Small fabrication shops weld the same frames and brackets by hand in batches, and can't find enough welders. They need a six-axis arc-welding robot that arrives as a complete workstation: arm, pedestal, wire feed, torch, welding power source, torch cleaning, an operator's station with emergency stop, and overhead support for a hand tool of up to 5 kg. The control cabinet is bought separately and plugs in.

Seams lie nearly all round the arm. The air carries spatter and grinding dust. One operator changes reels and torches, and expects to weld on without teaching the seams again.

The maker builds welding fixtures and special machines. It can't cut gears, and the tooling for any one part must pay for itself within a year's output.

| Target | Value |
|---|---|
| Yearly volume | 200 |
| Payload | 5 kg, centred up to 100 mm ahead of the tool face and 100 mm off its axis |
| Reach, vertical axis to wrist centre | 1,411 mm |
| Turn about the vertical | at least ±140° |
| Top speed | main axes 130°/s, wrist axes 300°/s or more |
| Repeatability of the wire's tip | ±0.1 mm |
| Wire's tip after a torch change | back within 1 mm |
| Arm without welding equipment | 150 kg at most, for one hoist lift |
| Arm's mounting face | 500 mm over the floor, to suit existing tables |
| Tool face | ISO 9409-1-40-4-M6 |
| Welding | 250 A at 60% duty, 1.2 mm wire, 15 kg reels to EN ISO 544 S 300 |
| Electrical connections on the robot | IP54 |
| Emergency stop | 850 to 1,100 mm over the floor |
| Cost to build, without power source and cabinet | €20,000 at most |

## Design

**What the shoulder has to hold**

The worst case is a level link arm with the forearm sloping down, which brings the weight above the elbow forward. I estimate 17 kg for the link arm, 26 kg for the forearm with its motors, 6 kg for the wrist and 12 kg for the wire drive on the elbow, plus the 5 kg payload. All but the link arm, 49 kg, hangs on the elbow and pulls with 10.2 kg m about it. The shoulder then holds (17 × 0.3 + 49 × 0.6 + 10.2) × 9.81, about 440 N m. A 5 N m motor through 121:1 at 0.85 efficiency gives 510 N m, and 1,400 N m at peak.

The 10.2 kg m come from 26 × 0.03 + 6 × 0.55 - 12 × 0.05 + 5 × 0.84 = 7.7 along the forearm and 26 × 0.07 + 6 × 0.12 + 12 × 0.26 + 5 × 0.22 = 6.8 above the elbow, at right angles. The elbow so holds about 100 N m, against 165 N m. The payload sits at most 237 mm from the bending axis of the wrist: 11.6 N m, against 34 N m on A4 and 24 N m on A5. A6 sees 4.9 N m against 11 N m. A1 carries no weight about its own axis. With about 55 kg m² stretched out, its 510 N m reaches 154°/s in some 0.3 s, leaving the motor's own inertia aside.

**The reel turns with the column, the wire drive rides on the elbow**

A full reel weighs 15.7 kg. On the elbow it would add 15.7 × 0.6 × 9.81 = 92 N m and take the shoulder past its rating. So the reel sits on the column, which turns with the arm but doesn't lift. The wire drive could sit there too, but it would then push soft wire through the whole conduit. On the elbow it pulls the wire through about 2.4 m of conduit and pushes it only through the short torch cable.

The wire drive is live, so it stands on two 16 mm acetal rails whose upper and lower screws don't meet. Its cover is rotationally moulded in flame-retardant nylon, since a simple mould suits 200 a year. The reel's case and lid are thermoformed with 3° of draft.

**Iron below the shoulder, aluminium above it**

Base and column are iron castings, because weight there costs the motors little. Link arm, forearm, fork and swing housing are A356. In iron the link arm's casting would grow from about 9 to 23 kg, and the forearm's by more, which takes the arm past 150 kg.

Welded boxes would need many joints and would warp before machining. Die casting needs dies that 200 sets a year can't repay. Sand casting needs only patterns, and asks for about 1.5° of draft and mostly 3 mm of stock on machined faces.

The link arm stands on one side only. A fork would need a second bearing line at shoulder and elbow, while the bought reducers already contain main bearings that take the tilting load.

**One seat for the three large joints**

A1 and A2 use the same motor and reducer, and A3 a smaller pair in the same layout. Motor and reducer face each other across a 28 mm wall. The reducer sinks in by 10 mm, which leaves 18 mm. The motor's M8 holes are blind, with 12 mm of thread and 14.5 mm of drilling, so they don't open the grease room. Cast lugs squeeze polyurethane buffers along their axis, 2° past the software limits.

**Three shafts through the forearm**

Motors at the wrist would be simplest. Their 4.2 kg, moved from behind the elbow to the wrist, would add about 30 N m at shoulder and elbow and sit beside the arc. I keep them behind the elbow and run a 25 mm tube, a 17 mm tube and a 10 mm shaft inside one another. A4 drives a hollow 80:1 strain-wave unit in the forearm's nose. A5 and A6 go on by ground mitre gears and toothed belts to 80:1 and 50:1 units.

Backlash is the price. Each mitre pair is shimmed to 0.04 mm at 16.5 mm radius. Behind 80:1, and 537 mm from A5 to the nozzle, that makes 0.016 mm.

The 10 mm shaft must reach 6,130 rpm. On end bearings 656 mm apart it would whirl near 2,800 rpm. A needle bearing inside the middle tube splits the span into 430 and 226 mm. The longer part taken alone whirls near 6,600 rpm, a thin margin that needs a test. The whole shaft on its three bearings must be worked out first, and A6 slowed if need be.

Pulleys, bearing cartridges and the wrist body are turned from 6061. The shafts are sawn and ground.

**Cables that follow 310° of turn**

A bundle hung outside would catch on fixtures. A hollow reducer on A1 would push its motor off the axis and need another gear stage. Instead the cables run in four 21 mm sleeves that roll in a trough round the base's central tower, three one way and the welding loom the other. No bend is tighter than three diameters. Two looms pass through the link arm, and the welding loom is clamped along its outer side, with a free loop at shoulder and elbow.

The arm's supply lines plug into one junction box at the rear. Its 3 mm foam gaskets are squeezed to 2 mm against steel rings.

**A torch that comes back to its place**

Between tool face and torch stand an insulating adapter, a bought collision sensor, a laser-cut holder and a slit clamp. Each joint is located by pins or a key, so a new torch goes in at one angle only. At holder and clamp a round pin places the part. A diamond pin only stops it turning, so the holes' pitch may vary.

**Pedestal, posts and mast**

The pedestal is a 250 × 8 mm square tube between 20 mm plates. At 1,400 N m its 452 mm length tilts by 0.04 mrad, or 0.06 mm at 1.4 m. A 150 × 5 mm tube would give 0.4 mm. The anchors, 340 mm apart, see about 2 kN each, and up to 3 kN with the arm over a corner.

The mast is a 38 × 3 mm tube. Balancer and tool, 8.3 kg at 400 mm, bend it at 12 MPa, of the steel's 235. A 5 kVA transformer supplies the drives, whose motors total 4.2 kW. Losses and power factor come on top, so the load over a work cycle must be worked out.

**Assembly and service**

Column, first reducer, base and motor are joined on the bench and pinned to the pedestal as one group. The shoulder's drive, link arm and forearm follow, then the wrist from the inside out, the rear belts and motors, the looms, the wire feed and torch, and last the equipment on the floor. Wrist belts go on slack, and a swinging idler tightens them. Looms are changed through a hand hole behind the junction box. A hose brings A1's old grease to a union on the pedestal. The wire drive has a hinged door for threading.

**Check against the brief**

- Payload: met for the motors' torque, on estimated masses; the shoulder uses 440 of 510 N m. The tilting load on the reducers' bearings is to be confirmed with their supplier.
- Reach: met, 180 + 600 + √(620² + 120²) = 1,411.5 mm.
- Turn: met, ±155°.
- Speed: met. The slowest main axis makes 154°/s, the slowest wrist axis 343°/s. Above 3,000 motor rpm there is less torque, so top speed is for moves between seams.
- Repeatability: to be tested.
- Torch change: estimated at 0.6 mm, to be tested.
- Arm's mass: to be confirmed on the scales.
- Mounting face: met, 20 + 452 + 20 + 8 = 500 mm.
- Tool face: met, four M6 on a 40 mm circle round a 25 mm recess.
- Welding: met by the torch's rating of 250 A at 60% duty, and the reel fits. The 350 A power source's duty at 250 A is to be confirmed. Heating of the looms is to be tested.
- IP54: missed at the wire drive, whose cover has open inlets; to be tested on the junction box. Before release, the wire drive's electrical connections must themselves be sealed to IP54: the two current cables and the torch plug at the torch socket, the control cable's terminals, and the leads of feed motor and gas valve. To be worked out with the drive's supplier are a boot under which the socket stays cool enough at 250 A, and a seal on the plug that outlasts the torch changes. The model still lacks these seals. The plugs of motors and collision sensor must be ordered to IP54 too.
- Emergency stop: height met, its top is at 998 mm. But the post, 1,435 mm from A1's axis, stands within the torch's reach, and the model has no fence: before release the post must move out and a fence be added.
- Hand tool: met from 3 to 5 kg, the balancer's range; lighter tools need added weight.
- Volume and cost: not costed, nor is each tool's payback within 200 sets. Both sums are due before release. Sand castings, laser-cut plates, bought gearing and the repeated main drive serve it.

These weak spots stay open. With the torch on, the controller must keep the wrist within two windows, because outside them the handle can meet the fork. Whether the buyer's seams allow that is still to be asked. A4 and A6 have software limits only, which the cabinet must monitor. The torch cable has no swivel and twists by up to half a turn. It and the welding loom's free loops need a life test.

design.py (build123d, millimetres) builds the pieces and their assembly, and ends with product, the parts list, where each made piece names the folder of its shop programs. Its other words: bodies: what moves as one, the first standing still; joins: how the copies of a body hold; joints: a tree, each at 0 in the pose drawn; couples: gears, screws, belts and cables; springs: their two ends; cables: drawn only; order: each copy with the way it comes from, and how far; show: about six seconds of the product at work; stands: false if it is held, hung or bolted down; mounted: what a wall, door or bench holds; yearly: how many are made in a year; spec: the ratings, loads, sizes and flows of such a product; drives: what moves each axis; tools: tool points with their payload. Part 1 of 6:

FILE: design.py
"""Six-axis arc-welding robot, 5 kg and 1411 mm, on its pedestal, with wire feed, torch and the equipment of its cell."""

import math
from bisect import bisect
from collections import namedtuple
from functools import cache, partial
from itertools import accumulate

from build123d import *


# A machined feature. face: where it starts, with z toward the tool; d: a diameter, or (length, width); above: how far it clears over the face.
Cut = namedtuple("Cut", "kind face spots d depth above", defaults=(0, 0))
# A turned piece: (radius, z) along its outside and its bore, both with z rising.
Turned = namedtuple("Turned", "outside inside")
Cycloidal = namedtuple("Cycloidal", "d pilot body output flange_end body_end output_end case_holes case_screw output_holes output_screw ratio")
Servo = namedtuple("Servo", "square corner length pilot shaft shaft_length holes hole rotor")
# An end stop. A lug's faces lie skew degrees off its middle and face beyond that radius; ends: its angles at the axis's limits; buffer: diameter, length.
Stop = namedtuple("Stop", "frame radius height skew face ends buffer")
# A diamond pin. shank, head: diameter, and the z where it ends; relief: the z from which the head bears only on two lands of that width.
Diamond = namedtuple("Diamond", "shank head relief land")
CENTRE = [(0, 0)]


def polar(radius, angle):
    return radius * math.cos(math.radians(angle)), radius * math.sin(math.radians(angle))


def ring(circle, count, start=0):
    return [polar(circle / 2, start + 360 * k / count) for k in range(count)]


def grid(length, width, x=0, y=0):
    return [(x + i * length / 2, y + j * width / 2) for i, j in ((1, 1), (-1, 1), (-1, -1), (1, -1))]


def stepped(start, *steps):
    """(radius, z) along steps of (diameter, the z where it ends)."""
    ends = [start, *(z for _, z in steps)]
    return [(d / 2, z) for (d, _), *span in zip(steps, ends, ends[1:]) for z in span]


def front(z, frame=Plane.XY):
    """The face at z of a frame that looks along its axis."""
    return frame.offset(z)


def back(z, frame=Plane.XY):
    """The face at z of a frame that looks against its axis."""
    return Plane(frame.offset(z).origin, frame.x_dir, -frame.z_dir)


def side(x, z, way=1):
    """The face at x from the middle that looks to +x or -x; its own x runs along the piece's z."""
    return Plane((way * x, 0, z), (0, 0, 1), (way, 0, 0))


def top(y, way=1):
    """The face at y that looks to +y or -y; its own x runs along the piece's z."""
    return Plane((0, y, 0), (0, 0, 1), (0, way, 0))


def flipped(spots):
    """The same spots as seen from the back."""
    return [(x, -y) for x, y in spots]


def radial(face, angle):
    """The same face with its own x turned by an angle."""
    return Plane(face.location * Rot(0, 0, angle))


# ---- Axes
PEDESTAL_HEIGHT = 500
SHOULDER_HEIGHT, SHOULDER_OFFSET = 400, 180
LINK_LENGTH = 600
ELBOW_OFFSET = 120
FOREARM_LENGTH = 620
FLANGE_DISTANCE = 115
FOREARM_DIP, WRIST_DIP = 12, 12
POSE = {"A1": 0, "A2": -90, "A3": 90 + FOREARM_DIP, "A4": 0, "A5": WRIST_DIP, "A6": 0}
LIMITS = {"A1": (-155, 155), "A2": (-180, 65), "A3": (-15, 158), "A4": (-350, 350), "A5": (-130, 130), "A6": (-350, 350)}
# LIMITS are the bare arm's. With the torch on, the controller keeps the wrist in one of these two windows: bent, or rolled.
# In them the handle stays 20 clear of the wrist, and its cable lies slack on bends of three diameters, twisted by half a turn at most.
TOOL_LIMITS = [{"A4": (-90, 90), "A5": (-45, 90), "A6": (-90, 90)}, {"A4": (-180, 180), "A5": (-30, 30), "A6": (-180, 180), "A4 + A6": (-180, 180)}]
MASTERING = {"A1": 0, "A2": -90, "A3": 90, "A4": 0, "A5": 0, "A6": 0}

# ---- Shop standards
DRAFT = 1.5
STOCK = 3
LEAD_IN = 0.5
EDGE_BREAK = 0.3  # on cut edges that a hand meets
FIT, SLIP, PRESS, END_FLOAT = 0.04, 0.01, 0.01, 0.5
FLAT = 0.3
KEY, KEY_LENGTH, KEY_IN_SHAFT, KEY_IN_HUB = 3, 8, 1.8, 1.4  # DIN 6885 A
JOURNAL_KEY = (2, 1.2, 1)  # the same for a shaft of 8: width, depth in the shaft, depth in the hub
PITCH = {3: 0.5, 4: 0.7, 5: 0.8, 6: 1, 8: 1.25, 10: 1.5, 12: 1.75, 16: 2}
CLEAR = {3: 3.4, 4: 4.5, 5: 5.5, 6: 6.6, 8: 9, 10: 11, 12: 13.5, 16: 18}
CAP_HEAD = {3: (5.5, 2.5), 4: (7, 3), 5: (8.5, 4), 6: (10, 5), 8: (13, 6), 10: (16, 8), 12: (18, 10), 16: (24, 14)}  # ISO 4762: head, key
WASHERS = {4: (4.3, 9, 0.8), 5: (5.3, 10, 1), 6: (6.4, 12, 1.6), 8: (8.4, 16, 1.6), 10: (10.5, 20, 2), 16: (17, 30, 3)}  # ISO 7089: bore, outside, thickness
BUTTON_HEAD = {3: (5.7, 1.65, 2), 4: (7.6, 2.2, 2.5), 5: (9.5, 2.75, 3), 8: (14, 4.4, 5)}  # ISO 7380: head, height, key
BEARINGS = {"698": (8, 19, 6), "6800": (10, 19, 5), "6900": (10, 22, 6), "6903": (17, 30, 7), "6203": (17, 40, 12), "6005": (25, 47, 12), "6808": (40, 52, 7)}
HOUSING_SEATS = {name: (outside + (-2 * PRESS if name == "6808" else SLIP), width) for name, (_, outside, width) in BEARINGS.items()}  # H7, but N7 where the outer ring is the pressed one


def diamond_beside(d, length, pressed=None, land=0.8):
    """The partner of a round dowel, pressed in by half unless said: shank s6, head g6. It only clocks, and lets their pitch be 0.1 off."""
    shank = (pressed or length / 2) - END_FLOAT
    return Diamond((d + 2 * PRESS, shank), (d - SLIP, length), shank, land)


# ---- End stops: a cast lug squeezes a polyurethane buffer along its axis against a cast abutment
LONG_BUFFER, SHORT_BUFFER, BUFFER_STUD = (30, 30), (25, 20), 10
OVERTRAVEL, ABUTMENT_SPAN, STOP_RIM = 2, 20, 1
BUFFER_LINE, ABUTMENT_END, LINK_LUG_TIP = 96, 112, 80  # from the arm's middle plane


def on_stop(stop, angle, hand, out, along):
    """A point beside a lug that stands at an angle: outward from the buffer's axis, and along it from the lug's face."""
    return tuple(Vector(stop.radius + out, hand * (stop.face + along)).rotate(Axis.Z, angle + hand * stop.skew))[:2]


def stop_ends(stop):
    return [(end + hand * OVERTRAVEL, hand) for end, hand in zip(stop.ends, (-1, 1))]


def buffer_seats(stop):
    """The abutments' faces, which lean back by their draft."""
    seats = []
    for angle, hand in stop_ends(stop):
        seat, tip = (Vector(*on_stop(stop, angle, hand, 0, along), stop.height) for along in (stop.buffer[1], 0))
        normal = (tip - seat).normalized() + Vector(0, 0, math.tan(math.radians(DRAFT)))
        seats.append(Plane(stop.frame.location * Plane(seat, normal.cross(Vector(0, 0, 1)), normal).location))
    return seats


def buffer_taps(stop):
    return [Cut("tap", seat, CENTRE, 8, BUFFER_STUD + 2) for seat in buffer_seats(stop)]


# ---- Mastering
# On A1 to A3 a probe on a gauge cartridge pushes its pin into a V notch of the next link; on A4 to A6 a blade lies in two notches when they are in line.
NOTCH_DEPTH = 1.5
GAUGE_THREAD, GAUGE_GAP = 10, 1.5
EAR_WIDTH, EAR_BACK, EAR_SEAT, EAR_END = 22, -6, -3, 77  # the last three from the arm's middle plane


def notch(face, middle, length):
    """A V groove along the x of a face."""
    return Cut("notch", face, [(middle, 0)], length, NOTCH_DEPTH, above=NOTCH_DEPTH)


def gauge_cuts(middle, spot):
    """Seat, thread and way of a long gauge in its ear."""
    seat, half = back(EAR_SEAT, middle), (EAR_END - EAR_SEAT) / 2 + 1
    return [Cut("spot", seat, flipped([spot]), 17, above=STOCK), Cut("tap", seat, flipped([spot]), 8, GAUGE_THREAD + 2),
            Cut("drill", seat, flipped([spot]), 6.8, half), Cut("drill", front(EAR_END, middle), [spot], 6.8, half)]


# ---- Looms
# The cables run by fours in four slim sleeves: those of A1 and A2, of A3 and A4, of A5 and A6, and the welding lines. No loom or cable bends on less than BEND diameters.
POWER_D, SIGNAL_D, LOOM_D, BEND = 10, 6, 21, 3.3
POWER_STRANDS, SIGNAL_STRANDS, EARTH_STRAND = [(0, 5), (0, -5)], [(-6.5, 0), (6.5, 0)], (7, 5)  # in a loom's section
GLAND_D, GLAND_SPREAD = 28, 1.25  # a gland holds a loom's cables apart, each in a hole of its own
CLAMP_SIZE, CLAMP_HOLES, CLAMP_SEAT = (30, 50, 18), [(0, -16.5), (0, 16.5)], 28  # DIN 3015-1, group 3: one half, its holes, and the seat of the screws' heads
TWIN_SIZE, TWIN_BORES, TWIN_COVER = (30, 67, 18.5), (-18, 18), 3  # DIN 3015-3, group 3

# ---- Pedestal
FOOT_SIZE, FOOT_THICKNESS = 400, 20
FOOT_ANCHORS = grid(340, 340)
PEDESTAL_TUBE, PEDESTAL_WALL = 250, 8
TOP_SIZE, TOP_THICKNESS, TOP_CORNER, TOP_OPENING = 340, 20, 20, 140
ADAPTER_THICKNESS = 8
PEDESTAL_TUBE_LENGTH = PEDESTAL_HEIGHT - FOOT_THICKNESS - TOP_THICKNESS - ADAPTER_THICKNESS
BASE_BOLTS = grid(280, 280)
BASE_PINS, BASE_PIN = [(146, -108), (-146, 108)], (10, 40)
# Both pins are pressed into the pedestal and slide in the base. The round one places it; the diamond one only clocks it, and lets their pitch be 0.1 off
BASE_PIN_PLAY, DIAMOND_TURN = 0.05, math.degrees(math.atan2(*BASE_PINS[0][::-1]))
BASE_DIAMOND = Diamond((BASE_PIN[0] + 3 * PRESS, TOP_THICKNESS), (BASE_PIN[0] + PRESS, BASE_PIN[1]), TOP_THICKNESS + 2, 2)
DRAIN_HEIGHT = 300
DRAIN_CUT = Cut("tap", top(PEDESTAL_TUBE / 2), [(DRAIN_HEIGHT - FOOT_THICKNESS, 0)], 12, PEDESTAL_WALL)
TOP_CUTS = [Cut("tap", front(TOP_THICKNESS), BASE_BOLTS, 16, TOP_THICKNESS), Cut("ream", front(TOP_THICKNESS), BASE_PINS, BASE_PIN[0], TOP_THICKNESS)]

# ---- Main drives: z runs from the motor's flange toward the reducer
LARGE = Cycloidal(183, 150, 150, 130, 50, 78, 84, ring(167, 12, 15), 8, ring(100, 8, 22.5), 10, 121)
SMALL = Cycloidal(145, 122, 120, 100, 47, 75, 81, ring(133, 12), 6, ring(72, 6), 8, 105)
MAIN_SERVO = Servo(110, 146, 195, 95, 19, 45, ring(130, 4, 45), 9, 56)
ELBOW_SERVO = MAIN_SERVO._replace(length=175)
WRIST_SERVO = Servo(60, 80, 115, 50, 10, 30, ring(70, 4, 45), 5.5, 28)
MAIN_FLANGE, WRIST_FLANGE = 12, 7
DRIVE_WALL, DRIVE_RECESS = 28, 10
INPUT_SEAL = (35, 52, 7)
INPUT_GEAR_END, INPUT_HUB_END, SEAL_LEAD = 70, 50, (6, 15)  # length and angle of the cone that opens the seal's lip
ORING_AT, ORING_CORD, ORING_GROOVE, HUB_ORING = 23, 2, 1.5, 32
FILL_PLUG = [(0, 66)]


def motor_taps(frame):
    """Blind, so that they don't open the grease room."""
    return Cut("tap", back(0, frame), MAIN_SERVO.holes, 8, 12)


def drive_cuts(frame, reducer):
    """The seats of a motor, its seal and its reducer in the wall between them."""
    floor = DRIVE_WALL - DRIVE_RECESS
    return [Cut("seat", back(0, frame), CENTRE, MAIN_SERVO.pilot, 5),
            Cut("seat", front(DRIVE_WALL, frame), CENTRE, reducer.pilot, DRIVE_RECESS),
            Cut("seat", front(floor, frame), CENTRE, INPUT_SEAL[1], INPUT_SEAL[2]),
            Cut("bore", front(floor - INPUT_SEAL[2], frame), CENTRE, 42, floor - INPUT_SEAL[2]),
            Cut("tap", front(DRIVE_WALL, frame), reducer.case_holes, reducer.case_screw, 2 * reducer.case_screw + 2)]


# ---- Base: z = 0 is its mounting face
BASE_FOOT, BASE_FOOT_HEIGHT, BASE_FOOT_CORNER, BASE_FOOT_EDGE = 324, 16, 22, 1.5
DRUM_RADII, DRUM_HEIGHT, DRUM_WALL = (160, 155), 249, 7
TROUGH_FLOOR = 24  # carries the tower, and with it the whole arm
TOWER_RADIUS, TOWER_TOP, TOWER_CEILING = 74, 200, 182
OUTPUT_RECESS, HUB_FLOOR = 4, 14
DUCT_WIDTH, DUCT_END, DUCT_TOP, DUCT_WALL = 216, 190, 210, 10
DUCT_ROOF, HAND_HOLE = 16, (146, 120)  # the junction box closes the hand hole, through which the lines are laid and changed
STOP_LUG_WIDTH, A1_ABUTMENT_TOP = 40, 243
A1_STOP = Stop(Plane.XY, 176, 227, 0, STOP_LUG_WIDTH / 2, [end - 90 for end in LIMITS["A1"]], LONG_BUFFER)
A1_GAUGE, A1_GAUGE_SEAT = (DRUM_WALL / 2 - DRUM_RADII[1], 0), 262
# The box is IP54: on each of its milled faces a closed-cell EPDM gasket is squeezed by a third, down to steel rings round the screws
GASKET, GASKET_GAP, BOX_PAD = 3, 2, 2
BOX_STOP, LID_STOP = (6.4, 12, GASKET_GAP), (5.3, 8, GASKET_GAP)
BOX_SEAT = Plane((0, DUCT_END + BOX_PAD, 118), (-1, 0, 0), (0, 1, 0))
JUNCTION = BOX_SEAT.offset(GASKET_GAP)
BOX_SIZE, BOX_DEPTH, BOX_WALL, BOX_FLOOR, BOX_CORNER = (200, 140), 124, 5, 8, 18
BOX_WINDOWS = [(x, -42) for x in (-17, 17, 51, -51)]  # one for each loom
BOX_SCREWS, LID_SCREWS = grid(166, 70), grid(188, 128)
LID_SIZE, LID_THICKNESS, LID_CORNER, LID_AT = (208, 148), 4, 14, BOX_DEPTH + GASKET_GAP
BOARD_SIZE, BOARD_Y, BOARD_THICKNESS, BOARD_LIFT = (144, 64), 30, 1.6, 10
BOARD_HOLES = grid(134, 54)
BOARD_POSTS = [(x, y + BOARD_Y) for x, y in BOARD_HOLES]
RESOLVER_SOCKETS, DATA_SOCKET = [(21 * k - 52.5, -26) for k in range(6)], (-48, 26)
POWER_AT = (0, -35)
POWER_CUTOUT, POWER_SCREWS = (86, 35), grid(103, 32, *POWER_AT)  # EN 175301-801 housing, size 16 B
ROUND_SOCKETS, ROUND_SOCKET_D = [(48, 40), (-76, -30), (-48, 40), (0, 40)], 20  # data, welding current, gas, feeder control
BOX_EARTH, PLATE_EARTH, LUG_BARREL = [(83, -10)], [(76, -30)], (0, 6.3, 10)
LOCK_WASHER, LUG_THICKNESS = 0.6, 0.8
BASE_CUTS = [Cut("face", back(0), [(0, -18)], (350, 390), above=STOCK),
             Cut("drill", back(0), BASE_BOLTS, CLEAR[16], BASE_FOOT_HEIGHT + 2),
             Cut("ream", back(0), flipped(BASE_PINS), BASE_PIN[0] + BASE_PIN_PLAY, BASE_FOOT_HEIGHT + 2),
             Cut("face", front(TOWER_TOP), CENTRE, 2 * TOWER_RADIUS + 10, above=STOCK + 1),
             Cut("seat", front(TOWER_TOP), CENTRE, LARGE.output, OUTPUT_RECESS),
             Cut("bore", front(TOWER_TOP - OUTPUT_RECESS), CENTRE, HUB_ORING + 2 * ORING_CORD, ORING_GROOVE),
             Cut("spot", back(TOWER_CEILING), LARGE.output_holes + CENTRE, 21, above=STOCK),
             Cut("drill", front(TOWER_TOP - OUTPUT_RECESS), LARGE.output_holes, CLEAR[10], HUB_FLOOR + 1),
             Cut("tap", front(TOWER_TOP - OUTPUT_RECESS), CENTRE, 12, HUB_FLOOR + 2),
             notch(front(DRUM_HEIGHT), A1_GAUGE[0], 2 * DRUM_WALL)]
DUCT_CUTS = [Cut("face", BOX_SEAT, CENTRE, (BOX_SIZE[0] + 10, BOX_SIZE[1] + 10), above=STOCK), Cut("tap", BOX_SEAT, BOX_SCREWS, 6, DUCT_WALL + BOX_PAD)]
BOX_CUTS = [Cut("face", back(0), CENTRE, (220, 170), above=STOCK),
            Cut("bore", back(0), flipped(BOX_WINDOWS), GLAND_D, BOX_FLOOR + 1),
            Cut("drill", back(0), BOX_SCREWS, CLEAR[6], BOX_FLOOR + 1),
            Cut("tap", back(0), flipped(BOX_EARTH), 5, BOX_FLOOR),
            Cut("tap", back(0), flipped(BOARD_POSTS), 3, BOX_FLOOR),
            Cut("face", front(BOX_DEPTH), CENTRE, (230, 180), above=STOCK),
            Cut("tap", front(BOX_DEPTH), LID_SCREWS, 5, 12)]

# ---- Column, in the base's coordinates
PLATE_RADIUS, PLATE_UNDERSIDE, PLATE_TOP, BOSS_RADIUS = 165, 252, 267, 95
PLATE_STOCK = 7  # at the parting; the draft takes some of it
A1_MOTOR_SEAT = PLATE_UNDERSIDE + DRIVE_WALL
A1_DRIVE = Plane((0, 0, A1_MOTOR_SEAT), (-1, 0, 0), (0, 0, -1))
A2_MOTOR_X = -30
A2_DRIVE = Plane((A2_MOTOR_X, -SHOULDER_OFFSET, SHOULDER_HEIGHT), (0, -1, 0), (-1, 0, 0))
SHOULDER_RADIUS, CUP_RADIUS, CUP_DEPTH = 105, 95, 75
ALONG_Z = Plane((0, 0, 0), (0, 0, 1), (-1, 0, 0))  # rows: z, y from, y to, -x from, -x to, fullness, parting
NECK_ROWS = [(258, -160, -84, -88, 57, 3, 0), (280, -184, -82, -58, 55, 3, 0), (305, -212, -80, -43, 54, 3.5, 0), (340, -230, -79, -38, 54, 4, 0), (390, -235, -79, -36, 54, 4, 0)]
STOP_LUG = [(-192, 214), (-163, 214), (-163, 256), (-150, 256), (-150, 290), (-192, 290)]
A2_MIDDLE = front(A2_MOTOR_X, A2_DRIVE)
A2_STOP = Stop(A2_MIDDLE, 112, BUFFER_LINE, 18, -LONG_BUFFER[1] / 2, [-end for end in LIMITS["A2"][::-1]], LONG_BUFFER)
A2_GAUGE = (SHOULDER_RADIUS + EAR_WIDTH / 2, -MASTERING["A2"])  # radius, angle
SPOOL_PAD, SPOOL_SCREWS = (116, 28, 112), [(86, 48), (86, 92)]
HOOD_SCREWS = [(-78, -25), (78, -25)]
GUARD_RADIUS, GUARD_ANGLE, SUPPLY_ANGLE, GUARD_SEAT, GUARD_CIRCLE = 123, 120, 90, 263, 26
GUARD_AT, SUPPLY_WAY = polar(GUARD_RADIUS, GUARD_ANGLE), polar(GUARD_RADIUS + GUARD_CIRCLE / 2, SUPPLY_ANGLE)
GUARD_D, GUARD_BORE, GUARD_FLANGE, GUARD_LENGTH = 56, 50, 74, GUARD_SEAT - PLATE_UNDERSIDE
GUARD_LOOMS = ring(GUARD_CIRCLE, 3, GUARD_ANGLE)[::-1]
GUARD_TUBE = Turned(stepped(-GUARD_LENGTH, (GUARD_D - 0.2, 0), (GUARD_FLANGE, 4)), stepped(-GUARD_LENGTH, (GUARD_BORE, 4)))
GUARD_HOLES = ring(66, 2, GUARD_ANGLE - 90)
GUARD_SCREWS = [(GUARD_AT[0] + x, GUARD_AT[1] + y) for x, y in GUARD_HOLES]
GUARD_CUTS = [Cut("drill", front(4), GUARD_HOLES, CLEAR[3], 4)]
COLUMN_EARTH = [(-116, 16)]
FIXTURE_HOLES = [LARGE.case_holes[k] for k in (1, 2, 3, 4, 5, 7, 10)]  # drilled through for the fixture's screws
COLUMN_CUTS = [Cut("face", back(PLATE_UNDERSIDE), CENTRE, 322, above=8),
               Cut("face", front(A1_MOTOR_SEAT), CENTRE, (114, 114), above=6),
               *drive_cuts(A1_DRIVE, LARGE),
               Cut("drill", back(PLATE_UNDERSIDE), flipped(FIXTURE_HOLES), 6.8, DRIVE_WALL + 6),
               Cut("tap", back(0, A1_DRIVE), flipped(FILL_PLUG), 12, DRIVE_WALL - DRIVE_RECESS),
               Cut("face", back(0, A1_DRIVE), flipped(FILL_PLUG), 24, above=6),
               Cut("face", front(A1_MOTOR_SEAT), HOOD_SCREWS, 30, above=6),
               Cut("tap", front(A1_MOTOR_SEAT), HOOD_SCREWS, 5, 8),
               Cut("face", front(A1_MOTOR_SEAT), [(98, 70)], (60, 100), above=6),
               Cut("tap", front(A1_MOTOR_SEAT), SPOOL_SCREWS, 8, 17),
               Cut("face", front(GUARD_SEAT), [GUARD_AT], GUARD_FLANGE + 1, above=22),
               Cut("face", front(GUARD_SEAT), [SUPPLY_WAY], 48, above=22),
               Cut("seat", back(PLATE_UNDERSIDE), flipped([SUPPLY_WAY]), GLAND_D, GUARD_LENGTH + 1),
               Cut("face", front(A1_GAUGE_SEAT), [A1_GAUGE], 32, above=4),
               Cut("tap", front(A1_GAUGE_SEAT), [A1_GAUGE], 8, A1_GAUGE_SEAT - PLATE_UNDERSIDE),
               Cut("tap", front(GUARD_SEAT), GUARD_SCREWS, 3, 7.5),
               Cut("face", front(GUARD_SEAT), COLUMN_EARTH, 24, above=6),
               Cut("tap", front(GUARD_SEAT), COLUMN_EARTH, 5, GUARD_SEAT - PLATE_UNDERSIDE),
               Cut("seat", back(PLATE_UNDERSIDE), flipped([GUARD_AT]), GUARD_D, GUARD_LENGTH + 1),
               Cut("face", back(0, A2_DRIVE), CENTRE, 160, above=STOCK + 1),
               Cut("face", front(DRIVE_WALL, A2_DRIVE), CENTRE, LARGE.d + 2, above=STOCK + 1),
               *drive_cuts(A2_DRIVE, LARGE), motor_taps(A2_DRIVE),
               Cut("tap", back(0, A2_DRIVE), FILL_PLUG, 12, DRIVE_WALL - DRIVE_RECESS),
               *gauge_cuts(A2_MIDDLE, polar(*A2_GAUGE))]
HOOD_PLAN, HOOD_RIM, HOOD_TOP, HOOD_CORNER, HOOD_CROWN, HOOD_WALL, HOOD_FOOT = (-67, 67, -128, 92), 286, 492, 26, 18, 4, 14
HOOD_FRONT, HOOD_NOTCH = -58, (-80, -25, 52, 110, 270, 470)
HOOD_EAR_STOCK, HOOD_SEAT_FROM = 2, 72  # the ears are back-faced for the screws' heads, outward from this x
HOOD_CUTS = [Cut("face", back(A1_MOTOR_SEAT), flipped(HOOD_SCREWS), 30, above=STOCK + 1), Cut("drill", back(A1_MOTOR_SEAT), flipped(HOOD_SCREWS), CLEAR[5], HOOD_FOOT)]

# ---- Link arm: its origin is on A2, in the arm's middle plane
LINK_FACE, LINK_PARTING, LINK_RIM = 110, 145, 174
LINK_ROWS = [(-95, -95, 95, 115, 168, 4, LINK_PARTING), (25, -93, 93, 115, 170, 4, LINK_PARTING), (115, -74, 74, 116, 180, 4, LINK_PARTING), (230, -60, 60, 118, 188, 4, LINK_PARTING),
             (380, -53, 53, 119, 188, 4, LINK_PARTING), (480, -58, 58, 118, 184, 4, LINK_PARTING), (575, -73, 73, 115, 171, 4, LINK_PARTING), (675, -75, 75, 115, 168, 4, LINK_PARTING)]
LINK_ROOM = [(35, -44, 44, 131, 164, 4, 147), (115, -56, 56, 132, 171, 4, 151), (230, -49, 49, 128, 178, 4, 153), (380, -42, 42, 129, 178, 4, 154), (480, -43, 43, 128, 174, 3.5, 151), (578, -34, 34, 131, 165, 3, 148)]
LINK_HUBS = [(Plane((0, 0, 0), (0, -1, 0), (-1, 0, 0)), LARGE), (Plane((0, 0, LINK_LENGTH), (0, *polar(1, FOREARM_DIP)), (-1, 0, 0)), SMALL)]
A3_LUG_ANGLE = 20
LINK_EARTH = [(-27, 0)]
# A grommet grips the ends of two sleeves outside each cap. The bare cables turn from there into the link side by side, and lie still in it
CAP_THICKNESS, CAP_HOLE, CAP_FLATS = 3, 58, 54  # two flats keep the grommet from turning
GROMMET_GRIP, GROMMET_LOOMS, LINK_RUN = (10, 18), (-12, 12), 150
GROMMET = [(24, -2), (32, -2), (32, 0), (CAP_HOLE / 2, 0), (CAP_HOLE / 2, CAP_THICKNESS), (33, CAP_THICKNESS), (33, CAP_THICKNESS + 3), (27, GROMMET_GRIP[1]), (0, GROMMET_GRIP[1]), (0, GROMMET_GRIP[0]), (23, GROMMET_GRIP[0])]
LINK_PAD_FACE, LINK_PADS, LINK_PAD = side(185, 0, -1), [(230, 60), (470, 60)], (20, 50)  # they carry the welding loom's clamps


def hub_d(reducer):
    return reducer.output + 20


def hub_room_d(reducer):
    return reducer.output - 8


def cap_screws(reducer):
    return ring(reducer.output + 6, 6)


HUB_SEAT, HUB_INSIDE = LINK_FACE + OUTPUT_RECESS, LINK_FACE + OUTPUT_RECESS + HUB_FLOOR
HUB_BOLT_HOLES = [Cut("drill", back(HUB_SEAT, hub), gear.output_holes, CLEAR[gear.output_screw], HUB_FLOOR + STOCK) for hub, gear in LINK_HUBS]
HUB_BOLT_SEATS = [Cut("spot", front(HUB_INSIDE, hub), gear.output_holes, WASHERS[gear.output_screw][1] + 1, above=STOCK) for hub, gear in LINK_HUBS]
HUB_DRAINS = [Cut("tap", back(HUB_SEAT, hub), CENTRE, 12, HUB_FLOOR + STOCK) for hub, _ in LINK_HUBS]
LINK_CUTS = [cut for hub, reducer in LINK_HUBS for cut in (
    Cut("face", back(LINK_FACE, hub), CENTRE, hub_d(reducer) + 6, above=STOCK + 1),
    Cut("seat", back(LINK_FACE, hub), CENTRE, reducer.output, OUTPUT_RECESS),
    Cut("bore", back(HUB_SEAT, hub), CENTRE, HUB_ORING + 2 * ORING_CORD, ORING_GROOVE),
    Cut("face", front(LINK_RIM, hub), CENTRE, hub_d(reducer) + 6, above=8),
    Cut("tap", front(LINK_RIM, hub), cap_screws(reducer), 5, 13),
    Cut("spot", front(HUB_INSIDE, hub), CENTRE, 21, above=STOCK))]
LINK_CUTS += [Cut("spot", front(HUB_INSIDE, LINK_HUBS[0][0]), LINK_EARTH, 17, above=STOCK), Cut("tap", front(HUB_INSIDE, LINK_HUBS[0][0]), LINK_EARTH, 5, 9)]
LINK_CUTS += [Cut("spot", LINK_PAD_FACE, LINK_PADS, 60, above=STOCK + 1), *(Cut("tap", LINK_PAD_FACE, [(z, y + v) for _, v in CLAMP_HOLES], 6, 9) for z, y in LINK_PADS)]

# ---- Arm housing: z runs along A4 from above the elbow, y is up
A3_MOTOR_X = -33
A3_DRIVE = Plane((A3_MOTOR_X, -ELBOW_OFFSET, 0), (0, 0, -1), (-1, 0, 0))
ELBOW_RADIUS, ELBOW_CUP_RADIUS, ELBOW_CUP_DEPTH = 85, 78, 53
ARM_NOSE, ARM_WALL = 360, 7
ARM_ROWS = [(-76, -52, 52, -38, 50, 3, 0), (0, -90, 60, -46, 57, 3, 0), (70, -140, 58, -48, 57, 3, 0), (150, -126, 55, -52, 56, 3, 0), (250, -90, 53, -53, 54, 2.5, 0), (335, -56, 52, -52, 52, 2, 0), (ARM_NOSE + STOCK, -52, 52, -52, 52, 2, 0)]
ARM_ROOM = [(-66, -44, 44, -30, 42, 3, 0), (0, -80, 53, -39, 50, 3, 0), (70, -132, 51, -41, 50, 3, 0), (150, -118, 48, -45, 49, 3, 0), (250, -82, 46, -46, 47, 2.5, 0), (310, -56, 44, -44, 44, 2, 0), (342, -34, 34, -34, 34, 2, 0)]
A3_MIDDLE = front(A3_MOTOR_X, A3_DRIVE)
A3_STOP = Stop(A3_MIDDLE, 90, BUFFER_LINE, 15, -SHORT_BUFFER[1] / 2, [end + A3_LUG_ANGLE for end in LIMITS["A3"]], SHORT_BUFFER)
A3_GAUGE = (ELBOW_RADIUS + EAR_WIDTH / 2, MASTERING["A3"] + A3_LUG_ANGLE)
A3_GAUGE_CUTS = gauge_cuts(A3_MIDDLE, polar(*A3_GAUGE))
# The link arm's two lugs: hub, stop, angle, and the radius of the gauge that feels the notch in the lug's tip
LINK_LUGS = [(LINK_HUBS[0][0], A2_STOP, -POSE["A2"], A2_GAUGE[0]), (LINK_HUBS[1][0], A3_STOP, POSE["A3"] + A3_LUG_ANGLE, A3_GAUGE[0])]
LUG_CUTS = [cut for hub, stop, angle, gauge in LINK_LUGS for tip in [back(LINK_LUG_TIP, radial(hub, angle))]
            for cut in (Cut("spot", tip, [(stop.radius, 0)], 2 * stop.buffer[0] + 4, above=STOCK), notch(tip, gauge, 50))]
GEARBOX_X, GEARBOX_HEIGHT, GEARBOX_FRONT, GEARBOX_CORNER = (-99, 42), 136, -72, 12
BELT_ROOM_FLOOR, GEARBOX_FACE = -80, -116
MOTOR_PLATE_THICKNESS, MOTOR_SPACER_LENGTH = 11, 55
WRIST_MOTOR_FACE = GEARBOX_FACE - MOTOR_PLATE_THICKNESS
# The A4 and A5 motors go in MOTOR_ENTRY short of their places, into a slack belt; a spring balance then pulls them out with 80 N while their screws are tightened.
# Wherever they are clamped, their flanges cover their slots and keep the belt room shut.
MOTOR_CENTRES, MOTOR_SLIDE, MOTOR_ENTRY = 75, 0.75, 3.5
A4_MOTOR_ANGLE, A5_MOTOR_ANGLE = 208, 152
WRIST_MOTORS = [polar(MOTOR_CENTRES, A4_MOTOR_ANGLE), polar(MOTOR_CENTRES, A5_MOTOR_ANGLE), (0, 0)]
MOTOR_PLATE_SCREWS, PLATE_SCREW_SEAT = [(32, 57), (32, -57), (-24, 59), (-24, -59), (-91, 0)], 5.5
MOTOR_PLATE_PINS, PLATE_PIN = [(4, 60), (4, -60)], (5, 16)  # a round and a diamond pin; with the spacer's spigot they centre the A6 motor on its shaft
SPACER_SPIGOT, SPACER_BORE = 4, 40
# Through these windows the belts are held open for their pulleys, seen in mesh, and plucked for their tension
BELT_HATCH, HATCH_SIZE, HATCH_THICKNESS, HATCH_WALL = side(97, -97, -1), (38, 112), 2, 5
HATCH_WINDOWS, HATCH_WINDOW, HATCH_SCREWS = [(0, 27.5), (0, -27.5)], (28, 35), [(9, 0), (0, -51)]
PLATFORM_SEAT, PLATFORM_PADS, PAD_SIZE = 77, (-30, 150), (24, 76)
PLATFORM_SCREWS = [(z, x) for z in PLATFORM_PADS for x in (-25, 25)]
A4_PILOT, A4_FLANGE, A4_OUTPUT = (70, 22), (90, 8), (68, 25)  # diameter, length from the nose
A4_CASE_HOLES, A4_OUTPUT_HOLES = ring(81, 8, 22.5), ring(56, 8, 22.5)
A4_HUB_SCREW = 329
A4_NOTCH = notch(top(ARM_ROWS[-1][2]), ARM_NOSE, 28)
ARM_CUTS = [Cut("face", front(DRIVE_WALL, A3_DRIVE), CENTRE, SMALL.d + 2, above=STOCK + 1),
            Cut("face", BELT_HATCH, CENTRE, (64, HATCH_SIZE[1] + 4), above=STOCK),
            Cut("face", BELT_HATCH.offset(-HATCH_WALL - 1), HATCH_WINDOWS, HATCH_WINDOW, above=HATCH_WALL + 1),
            *(Cut("tap", BELT_HATCH, [spot], 4, 8) for spot in HATCH_SCREWS),
            Cut("face", back(0, A3_DRIVE), CENTRE, 149, above=STOCK + 1),
            *drive_cuts(A3_DRIVE, SMALL),
            Cut("face", front(ARM_NOSE), CENTRE, 112, above=6),
            Cut("seat", front(ARM_NOSE), CENTRE, A4_PILOT[0], A4_PILOT[1] + 4),
            Cut("tap", front(ARM_NOSE), A4_CASE_HOLES, 4, 10),
            Cut("face", back(GEARBOX_FACE), [(sum(GEARBOX_X) / 2, 0)], (160, 156), above=8),
            Cut("face", back(BELT_ROOM_FLOOR), CENTRE, 62, above=STOCK),
            Cut("seat", back(BELT_ROOM_FLOOR), CENTRE, HOUSING_SEATS["6005"][0], HOUSING_SEATS["6005"][1] + END_FLOAT),
            Cut("ream", back(GEARBOX_FACE), MOTOR_PLATE_PINS, PLATE_PIN[0], PLATE_PIN[1] / 2 + 2),
            Cut("tap", back(GEARBOX_FACE), MOTOR_PLATE_SCREWS, 5, 13),
            Cut("face", top(PLATFORM_SEAT), [(z, 0) for z in PLATFORM_PADS], (40, 100), above=6),
            Cut("tap", top(PLATFORM_SEAT), PLATFORM_SCREWS, 8, 16), A4_NOTCH,
            Cut("tap", side(GEARBOX_X[1], -87), CENTRE, 12, ARM_WALL + 1)]
A3_FILL = Plane(A3_DRIVE.location * Rot(0, 0, 75) * side(ELBOW_RADIUS, 16).location)
A3_FILL_CUTS = [Cut("drill", A3_FILL, CENTRE, 6.8, 34), Cut("tap", A3_FILL, CENTRE, 8, 14)]
MOTOR_SLOT = WRIST_SERVO.pilot + 2 * MOTOR_SLIDE
MOTOR_PLATE_CUTS = [Cut("seat", back(0), CENTRE, WRIST_SERVO.pilot, MOTOR_PLATE_THICKNESS + 0.5),
                    *(Cut("slot", back(0, radial(Plane.XY, angle)), [(MOTOR_CENTRES - MOTOR_ENTRY / 2, 0)], (MOTOR_SLOT + MOTOR_ENTRY, MOTOR_SLOT), MOTOR_PLATE_THICKNESS + 0.5)
                      for angle in (A4_MOTOR_ANGLE, A5_MOTOR_ANGLE)),
                    Cut("ream", back(0), MOTOR_PLATE_PINS, PLATE_PIN[0] + 2 * SLIP, MOTOR_PLATE_THICKNESS),
                    Cut("tap", back(0), [(x + u, y + v) for x, y in WRIST_MOTORS for u, v in WRIST_SERVO.holes], 4, MOTOR_PLATE_THICKNESS),
                    Cut("bore", back(0), MOTOR_PLATE_SCREWS, 10, PLATE_SCREW_SEAT), Cut("drill", back(0), MOTOR_PLATE_SCREWS, CLEAR[5], MOTOR_PLATE_THICKNESS)]
MOTOR_SPACER_CUTS = [Cut("seat", back(0), CENTRE, WRIST_SERVO.pilot, SPACER_SPIGOT), Cut("bore", back(SPACER_SPIGOT), CENTRE, SPACER_BORE, MOTOR_SPACER_LENGTH + 0.5),
                     Cut("drill", back(0), WRIST_SERVO.holes, 5, MOTOR_SPACER_LENGTH)]

# ---- Wrist drive: three shafts, one inside the other, and HTD 5M belts
Shaft = namedtuple("Shaft", "d bore start end flats keys journal", defaults=(None,))  # journal: the diameter of a stepped front end, and the z of its shoulder
Pulley = namedtuple("Pulley", "blank teeth teeth_from screw screw_at hub")
FLAT_LENGTH = 6
BELT_PITCH, BELT_WIDTH, BELT_BACK, PITCH_LINE = 5, 9, 1.7, 0.57
GROOVE_WIDTH, GROOVE_DEPTH, TIP_ROUND, TEETH_WIDTH = 3.2, 2.1, 0.5, 10
REAR_TEETH, WRIST_TEETH, IDLER_TEETH = 26, 20, 18
TIPS = {teeth: round(teeth * BELT_PITCH / math.pi - 2 * PITCH_LINE, 2) for teeth in (REAR_TEETH, WRIST_TEETH, IDLER_TEETH)}
REAR_TIP, WRIST_TIP = TIPS[REAR_TEETH], TIPS[WRIST_TEETH]
A4_BELT_FROM, A5_BELT_FROM, WRIST_BELT_FROM = -103, -115, 54.5
# Each wrist belt is BELT_SLACK longer than the way round its two pulleys: it goes on loose, and its idler takes up the rest.
A5_BELT, A6_BELT, BELT_SLACK = 420, 330, 2
A5_MITRE_AT, A6_MITRE_AT = (FOREARM_LENGTH - (length - BELT_SLACK - WRIST_TEETH * BELT_PITCH) // 2 for length in (A5_BELT, A6_BELT))
MITRE_MODULE, MITRE_TEETH, MITRE_FACE, MITRE_BACKLASH = 1.5, 22, 6, 0.04
MITRE_SHIM, HUB_SHOULDER = 0.2, 13.8  # the shims on the cross shafts and on the A6 shaft are picked to give that backlash
JOURNAL_D, JOURNAL_MITRE_FRONT, JOURNAL_MITRE_BACK = 8, 14, 29  # the A6 shaft's gear: its bore, and its two ground faces from the apex
# Keys carry the torque, and a set screw opposite each takes up its play; the gear on the A5 tube is shrunk on.
MITRE_SCREW, MITRE_KEY, CROSS_SCREW, CROSS_KEY, TUBE_MITRE_GRIP = 24, 22, 51.5, 58, 0.03
COUPLING_AT, COUPLING_D, COUPLING_HUB, COUPLING_GAP = -147, 24, 10, 10
A4_PULLEY = Pulley(Turned(stepped(-103, (REAR_TIP, -93), (46, -81), (30, -80)), stepped(-103, (30 + SLIP, -96 + END_FLOAT), (25, -80))), REAR_TEETH, A4_BELT_FROM, 4, -87, 46)
A5_PULLEY = Pulley(Turned(stepped(-126, (30, -115), (REAR_TIP, -105), (46, -103.5), (21, -103)), stepped(-126, (19 + SLIP, -121 + END_FLOAT), (17, -103))), REAR_TEETH, A5_BELT_FROM, 3, -118, 30)
A4_MOTOR_PULLEY = Pulley(Turned(stepped(-122, (46, -103), (REAR_TIP, -93)), stepped(-122, (10, -93))), REAR_TEETH, A4_BELT_FROM, 4, -110, 46)
A5_MOTOR_PULLEY = Pulley(Turned(stepped(-123, (46, -115), (REAR_TIP, -105)), stepped(-123, (10, -105))), REAR_TEETH, A5_BELT_FROM, 4, -119, 46)
DRIVING_PULLEY = Pulley(Turned(stepped(48, (HUB_SHOULDER, 48.5), (36, 54.5), (WRIST_TIP, 64.5)), stepped(48, (10 + SLIP, 64.5))), WRIST_TEETH, WRIST_BELT_FROM, 3, CROSS_SCREW, 36)
DRIVEN_PULLEY = Pulley(Turned(stepped(48, (HUB_SHOULDER, 48.5), (22, 54.5), (WRIST_TIP, 64.5), (36, 66.5)), stepped(48, (10 + SLIP, 66.5))), WRIST_TEETH, WRIST_BELT_FROM, 3, CROSS_SCREW, 22)
# The A4 pulley turns round the A5 belt's pull. An O-ring in its bearing seat keeps the outer ring from creeping, and lets it float
CREEP_RING, CREEP_GROOVE, CREEP_RING_AT = (BEARINGS["6903"][1], 1), (31.6, 1.4), A4_BELT_FROM + BEARINGS["6903"][2] / 2  # bore, cord; diameter, width
CREEP_CUT = Cut("groove", back(CREEP_RING_AT - CREEP_GROOVE[1] / 2), CENTRE, *CREEP_GROOVE)
A4_SHAFT = Shaft(25, 20, -95, 338, (A4_PULLEY.screw_at, A4_HUB_SCREW), (A4_PULLEY.screw_at, A4_HUB_SCREW))
A5_SHAFT = Shaft(17, 12, -120.5, 447, (A5_PULLEY.screw_at,), (-110,))
A6_SHAFT = Shaft(10, 0, -142, 535.5, (COUPLING_AT + COUPLING_HUB, A6_MITRE_AT - MITRE_SCREW), (COUPLING_AT + COUPLING_HUB + 1, A6_MITRE_AT - MITRE_KEY), (JOURNAL_D, A6_MITRE_AT - JOURNAL_MITRE_BACK))
A6_END_TAP = Cut("tap", front(A6_SHAFT.end), CENTRE, 4, 17)
CROSS_SHAFT = Shaft(10, 0, 13, 64, (MITRE_SCREW, CROSS_SCREW), (MITRE_KEY, CROSS_KEY))
STEADY_D, STEADY_FROM, STEADY_TO, STEADY_WAY = 14, 300, 314, 14.2
STEADY_SEAT = STEADY_D - 3 * PRESS
STEADY_CUTS = [Cut("drill", front(A5_SHAFT.end), CENTRE, STEADY_WAY, A5_SHAFT.end - STEADY_TO - 2), Cut("ream", front(A5_SHAFT.end), CENTRE, STEADY_SEAT, A5_SHAFT.end - STEADY_FROM)]

# ---- Wrist, in the arm's coordinates; cartridges and the swing housing count from where their axes cross
WRIST_SEAT = ARM_NOSE + A4_OUTPUT[1]
WRIST_WEB, FORK_FACE, FORK_FLANGE, FORK_FLANGE_D, FORK_PILOT = 10, 409, 11, 102, 76
BACK_FACE_FROM = 36
SHAFT_SEAL, SEAL_AT = (17, 30, 7), WRIST_SEAT + 1.5
SPACER_AT, SPACER_D = SEAL_AT + SHAFT_SEAL[2], 42
# The spacer takes the A5 mitre gear's thrust, and the mesh is shimmed with the bearing against it. Its end room lets the fork seat on the wrist body first
SPACER_ROOM = 0.15
BEARING_SPACER = Turned(*(stepped(SPACER_AT, (d, FORK_FACE + 3 - SPACER_ROOM)) for d in (SPACER_D - 0.1, 35)))
FORK_SCREWS = [polar(44, middle + k) for middle in (90, 270) for k in (-20, 0, 20)]
WRIST_BODY = Turned([(52, 361), (52, 385), (50.5, FORK_FACE), *stepped(FORK_FACE, (FORK_PILOT - FIT, FORK_FACE + 2.5))],
                    stepped(361, (93, WRIST_SEAT - 4), (A4_OUTPUT[0], WRIST_SEAT), (24, SEAL_AT), (SHAFT_SEAL[1], SPACER_AT), (SPACER_D, WRIST_SEAT + WRIST_WEB), (68, FORK_FACE + 2.5)))
WRIST_BODY_CUTS = [Cut("drill", front(WRIST_SEAT + WRIST_WEB), A4_OUTPUT_HOLES, CLEAR[4], WRIST_WEB), Cut("tap", front(FORK_FACE), FORK_SCREWS, 4, 11), A4_NOTCH]
FORK_SIDE, FORK_HEIGHT, CHEEK_RADIUS, SLOT_WIDTH, SLOT_FLOOR = 44, 68, 50, 66, 536
FORK_ROOM, FORK_PLUG_AT = (-32, 32, -27, 27, 428, 527), 452
# A screw in the A6 shaft's end draws its bearing on, and clamps it with shim, sleeve and gear against the shaft's shoulder. A steel retainer clamps the outer ring in the fork.
# The shim is changed from the fork's slot
LOCATING_AT, END_WASHER, RETAINER_THICKNESS = SLOT_FLOOR - BEARINGS["698"][2], (4.3, 11, 1.5), 2
GEAR_SLEEVE = Turned(*(stepped(A6_MITRE_AT - JOURNAL_MITRE_FRONT, (d, LOCATING_AT - MITRE_SHIM)) for d in (13, JOURNAL_D + 0.2)))
CARTRIDGE_D, CARTRIDGE_END, CARTRIDGE_BEARINGS = 40, 48, (29, 42)
CARTRIDGE_HOLES = ring(49, 4, 45)
CROSS_SEAL, CROSS_SEAL_AT = (10, 18, 4), 36.5
CARTRIDGE_BORE = [(22 + SLIP, 35), (CROSS_SEAL[1], 42), (22 + SLIP, CARTRIDGE_END)]
CARTRIDGE = Turned(stepped(21, (CARTRIDGE_D - 2 * SLIP, FORK_SIDE), (57, CARTRIDGE_END)), stepped(21, *CARTRIDGE_BORE))
CARTRIDGE_CUTS = [Cut("drill", front(CARTRIDGE_END), CARTRIDGE_HOLES, CLEAR[3], CARTRIDGE_END - FORK_SIDE)]
CARTRIDGE_SEATS = [(A5_MITRE_AT, 1), (A6_MITRE_AT, -1), (FOREARM_LENGTH, -1)]
A5_PILOT, A5_FLANGE_D, A5_OUTPUT_D, A5_OUTPUT_FACE = A4_PILOT[0], A4_FLANGE[0], 48, 24  # size 20, like that of A4
A5_GEAR_D, A5_WAVE_D, A5_RACE_D = 52, 50, 62  # over and under the teeth of its 50.8 pitch circle; its crossed rollers
A5_CASE_HOLES, A5_OUTPUT_HOLES = A4_CASE_HOLES, ring(31, 8)[1:]  # the A6 mitre gear leaves no room for an eighth head
COVER_SCREWS = [(431, 26), (431, -26), (580, 36), (580, -36)]
COVER_START, COVER_HEIGHT, COVER_WALL, COVER_EDGE, COVER_SEAT = 423, 28, 4, 10, 12
COVER_CUTS = [Cut("face", back(0), [(546, 0)], (260, 106), above=STOCK + 1), Cut("drill", back(0), COVER_SCREWS, CLEAR[4], COVER_SEAT + 1), Cut("bore", front(COVER_HEIGHT), COVER_SCREWS, 8, COVER_HEIGHT - COVER_SEAT),
              Cut("bore", back(0), [(FOREARM_LENGTH, 0)], A5_FLANGE_D + 4, CARTRIDGE_END - FORK_SIDE + 1)]

# The idler's arm lies at TENSION_ANGLES with a belt of nominal length; 5 degrees each way take up a belt's tolerance, and at 0 the idler is clear of it
TENSION_PIVOT, TENSION_ROLLER, TENSION_ARM, TENSION_ANGLES = (566, 2), (-21, 0), (12, 10), {"A5": 35.5, "A6": 28}  # the roller from the pivot; width, thickness
TENSION_PLACES = {axis: Pos(*TENSION_PIVOT) * Rot(0, 0, -angle) for axis, angle in TENSION_ANGLES.items()}
IDLERS = {axis: (place * Pos(*TENSION_ROLLER)).position for axis, place in TENSION_PLACES.items()}
TENSION_CUTS = [Cut("drill", front(TENSION_ARM[1]), CENTRE, CLEAR[5], TENSION_ARM[1]), Cut("tap", front(TENSION_ARM[1]), [TENSION_ROLLER], 4, TENSION_ARM[1])]
A5_BUFFER_SIZE, A5_BUFFER_SCREWS, A5_BUFFER_HOLE = (26, 68, 8), [(0, 21), (0, -21)], 16
A5_BUFFER_AT = SLOT_FLOOR + RETAINER_THICKNESS
FORK_CUTS = [*(Cut("face", side(FORK_SIDE, 550, way), CENTRE, (256, 120), above=8) for way in (1, -1)),
             *(Cut("seat", side(FORK_SIDE, z, way), CENTRE, CARTRIDGE_D, 13) for z, way in CARTRIDGE_SEATS),
             *(Cut("tap", side(FORK_SIDE, z, way), CARTRIDGE_HOLES, 3, 7.5) for z, way in CARTRIDGE_SEATS),
             *(Cut("tap", side(FORK_SIDE, 0, way), pair, 4, 11) for way in (1, -1) for pair in (COVER_SCREWS[:2], COVER_SCREWS[2:])),
             *(Cut("tap", side(FORK_SIDE, 0, way), [TENSION_PIVOT], 5, 12) for way in (1, -1)),
             Cut("seat", side(FORK_SIDE, FOREARM_LENGTH), CENTRE, A5_PILOT, 13),
             Cut("tap", side(FORK_SIDE, FOREARM_LENGTH), A5_CASE_HOLES, 3, 7.5),
             Cut("tap", side(FORK_SIDE, FORK_PLUG_AT, -1), CENTRE, 12, 12),
             Cut("face", back(FORK_FACE), CENTRE, FORK_FLANGE_D + 8, above=6),
             Cut("seat", back(FORK_FACE), CENTRE, FORK_PILOT, 3),
             Cut("seat", back(FORK_FACE + 3), CENTRE, *HOUSING_SEATS["6203"]),
             Cut("bore", back(FORK_FACE + 15), CENTRE, 37, 5),
             Cut("drill", back(FORK_FACE), FORK_SCREWS, CLEAR[4], FORK_FLANGE + 1),
             Cut("face", front(SLOT_FLOOR), CENTRE, (28, 100), above=5),
             Cut("seat", front(SLOT_FLOOR), CENTRE, *HOUSING_SEATS["698"]),
             Cut("drill", front(SLOT_FLOOR), CENTRE, A5_BUFFER_HOLE, 10),
             notch(front(FOREARM_LENGTH + CHEEK_RADIUS), -(FORK_SIDE + SLOT_WIDTH / 2) / 2, 18)]
BUFFER_CUTS = [Cut("tap", front(SLOT_FLOOR), A5_BUFFER_SCREWS, 5, 9)]
SWING_D, SWING_SIDE, NOSE_D = 66, 30.5, 62
SWING_BEARING_AT, SWING_RING, RING_GAP, RING_GROOVE = 21, (48, 53.8, 0.8), 8, 0.9
SWING_RING_AT = SWING_BEARING_AT + BEARINGS["6808"][2]
SWING_WALL = 19
A6_SEAT, A6_CASE_END, A6_OUTPUT_FACE, A6_PILOT, A6_SPIGOT = 70, 96, 100, 44, 30
A6_CASE_HOLES, A6_OUTPUT_HOLES = ring(53, 6, 30), ring(17, 6)
A6_PINS, A6_PIN, FLANGE_WEB = ring(19, 3, 90)[:2], (3, 8), A6_OUTPUT_FACE + 5.8
A6_DIAMOND = diamond_beside(*A6_PIN, pressed=5, land=0.6)
SWING_FILL = Cut("tap", top(-SWING_D / 2 - 0.5, -1), CENTRE, 6, 11)
SWING_CUTS = [*(Cut("face", side(SWING_SIDE, 6, way), CENTRE, (100, 84), above=STOCK + 3) for way in (1, -1)),
              Cut("seat", side(SWING_SIDE, 0), CENTRE, A5_OUTPUT_D, SWING_SIDE - A5_OUTPUT_FACE),
              Cut("drill", side(A5_OUTPUT_FACE, 0), A5_OUTPUT_HOLES, CLEAR[4], 6),
              Cut("seat", side(SWING_SIDE, 0, -1), CENTRE, HOUSING_SEATS["6808"][0], SWING_SIDE - SWING_BEARING_AT),
              Cut("groove", side(SWING_RING_AT + RING_GROOVE, 0, -1), CENTRE, SWING_RING[1], RING_GROOVE),
              Cut("bore", side(SWING_BEARING_AT, 0, -1), CENTRE, 47, SWING_BEARING_AT + SWING_WALL),
              Cut("face", front(FORK_SIDE), CENTRE, NOSE_D + 8, above=STOCK + 3),
              Cut("seat", front(FORK_SIDE), CENTRE, CARTRIDGE_D, 24),
              Cut("bore", front(FORK_SIDE - 24), CENTRE, 37, 10),
              Cut("tap", front(FORK_SIDE), A6_CASE_HOLES, 3, 10)]
A6_HOUSING = Turned(stepped(21, (CARTRIDGE_D - FIT, FORK_SIDE), (NOSE_D, A6_SEAT)), stepped(21, *CARTRIDGE_BORE, (30, A6_SEAT - 4), (A6_PILOT, A6_SEAT)))
A6_INPUT_TURN = -4 * 360 / MITRE_TEETH  # four teeth on, the plug over the wave generator's set screw looks out between the fork's cheeks
A6_PLUG_FACE = Plane(Rot(0, 0, A6_INPUT_TURN) * side(NOSE_D / 2, CROSS_SCREW).location)
A6_HOUSING_CUTS = [Cut("drill", front(A6_SEAT), A6_CASE_HOLES, CLEAR[3], A6_SEAT - FORK_SIDE), Cut("tap", A6_PLUG_FACE, CENTRE, 6, 17),
                   notch(side(NOSE_D / 2, 0, -1), (FORK_SIDE + A6_SEAT) / 2, 32)]
FLANGE_D, FLANGE_RECESS, FLANGE_HOLES, FLANGE_PIN = 50, (25, 6), ring(40, 4, 45), [(0, 20)]  # ISO 9409-1-40-4-M6
TOOL_FLANGE = Turned(stepped(A6_OUTPUT_FACE, (FLANGE_D, FLANGE_DISTANCE)),
                     stepped(A6_OUTPUT_FACE, (A6_SPIGOT, A6_OUTPUT_FACE + 3), (10, FLANGE_WEB), (23.5, FLANGE_DISTANCE - FLANGE_RECESS[1]), (FLANGE_RECESS[0], FLANGE_DISTANCE)))
TOOL_FLANGE_CUTS = [Cut("tap", front(FLANGE_DISTANCE), FLANGE_HOLES, 6, 15), Cut("ream", front(FLANGE_DISTANCE), FLANGE_PIN, 6, 7),
                    Cut("drill", front(FLANGE_WEB), A6_OUTPUT_HOLES, CLEAR[3], 3), Cut("ream", front(FLANGE_WEB), A6_PINS, A6_PIN[0] + 2 * SLIP, 3),
                    notch(side(FLANGE_D / 2, 0, -1), (A6_OUTPUT_FACE + FLANGE_DISTANCE) / 2, 22)]

# ---- Torch and its mount: z = 0 is the tool flange; the torch counts from the middle of its clamp
INSULATOR_LENGTH, SENSOR_D, SENSOR_END, SENSOR_HEAD_END = 18, 76, 50, 72
INSULATOR_WEB = 6  # the torch's own sleeve keeps clamp, holder and sensor dead; this adapter is a second barrier before the wrist's bearings
SENSOR_HOLES, SENSOR_PLUG = ring(66, 4), (0, 52, 30)
# From flange to torch every joint is located: the sensor by a pilot and a dowel, holder and clamp by a round and a diamond pin each. Refitted, the wire's tip is back within 0.6
SENSOR_PILOT, SENSOR_PIN, SENSOR_PIN_AT, HOLDER_PIN = (57, 2), (4, 12), [polar(33, 45)], (5, 20)
INSULATOR = Turned(stepped(-2.5, (FLANGE_RECESS[0] - FIT, 0), (SENSOR_D, INSULATOR_LENGTH)), stepped(-2.5, (12, INSULATOR_LENGTH - SENSOR_PILOT[1] - END_FLOAT), (SENSOR_PILOT[0], INSULATOR_LENGTH)))
INSULATOR_CUTS = [Cut("drill", front(INSULATOR_LENGTH), FLANGE_HOLES, CLEAR[6], INSULATOR_LENGTH), Cut("bore", front(INSULATOR_LENGTH), FLANGE_HOLES, 13, INSULATOR_LENGTH - INSULATOR_WEB),
                  Cut("ream", front(INSULATOR_LENGTH), FLANGE_PIN, 6, INSULATOR_LENGTH), Cut("tap", front(INSULATOR_LENGTH), SENSOR_HOLES, 4, INSULATOR_LENGTH),
                  Cut("ream", front(INSULATOR_LENGTH), SENSOR_PIN_AT, SENSOR_PIN[0], SENSOR_PIN[1] / 2 + 1)]
TORCH_PLACE = Pos(0, 138, 120) * Rot(-10, 0, 0)
TORCH_D, HANDLE_END, NECK_START, NECK_BEND_AT, NECK_RADIUS, NECK_ANGLE, NECK_D = 30, -185, 45, 170, 100, 35, 20
NOZZLE_LENGTH, NOZZLE_THREAD, NECK_CORE, BODY_CORE = 64, (20, 14), 14, 22
TORCH_KEY = (4, 1.8)  # width, height: the torch goes back into its clamp at one angle only
NECK_END = Pos(0, -NECK_RADIUS, NECK_BEND_AT) * Rot(NECK_ANGLE, 0, 0) * Pos(0, NECK_RADIUS, 0)
CLAMP_BLOCK, CLAMP_REBATE, CLAMP_SLIT = (-20, 20, -50, 30, -20, 20), -22, 2
CLAMP_FEET, CLAMP_PINS, CLAMP_SCREWS = [(-10, 43), (10, 43)], [(-14, 32), (14, 32)], [(-10, -22), (10, -22)]
HOLDER_THICKNESS, HOLDER_CORNER = 12, 6
HOLDER_OUTLINE = [(74, 45), (74, -70), (98, -108), (150, -116), (150, -72), (230, -60), (230, -36), (92, 45)]  # z, -y
HOLDER_WINDOW = [(108, 12), (108, -52), (196, -40)]
SENSOR_FEET, HEAD_PINS, HEAD_TAB = [(86, -14), (86, 14)], [(99, -16), (99, 16)], 34
HOLDER_HOLES, HOLDER_PINS = (on_head + [(p.Z, -p.Y) for p in ((TORCH_PLACE * Pos(0, -y, z)).position for z, y in on_clamp)] for on_head, on_clamp in ((SENSOR_FEET, CLAMP_FEET), (HEAD_PINS, CLAMP_PINS)))
HOLDER_PIN_FOOT = side((HOLDER_THICKNESS - HOLDER_PIN[1]) / 2, 0, -1)
HOLDER_CUTS = [Cut("drill", front(HOLDER_THICKNESS), HOLDER_HOLES, CLEAR[6], HOLDER_THICKNESS), Cut("ream", front(HOLDER_THICKNESS), HOLDER_PINS, HOLDER_PIN[0], HOLDER_THICKNESS)]
CLAMP_CUTS = [Cut("seat", front(CLAMP_BLOCK[5]), CENTRE, TORCH_D, 40.5), Cut("tap", side(-HOLDER_THICKNESS / 2, 0), CLAMP_FEET, 6, 14), Cut("ream", side(-HOLDER_THICKNESS / 2, 0), CLAMP_PINS, HOLDER_PIN[0] + 2 * SLIP, 14),
              Cut("drill", side(CLAMP_BLOCK[1], 0), CLAMP_SCREWS, CLEAR[5], 19), Cut("tap", side(CLAMP_BLOCK[1], 0, -1), flipped(CLAMP_SCREWS), 5, 19)]

# ---- Wire feeder, in the arm's coordinates
SHEET, SHEET_RADIUS = 3, 3
PLATFORM_WIDTH, PLATFORM_SKIRT, PLATFORM_ENDS = 210, 50, (-300, 245)
PLATFORM_LIP, PLATFORM_ARCH, PLATFORM_RELIEF = 192, 57, 10
PLATFORM_TOP = PLATFORM_SEAT + SHEET
RAIL_SIZE, RAILS = (200, 16, 40), (-165, 55)
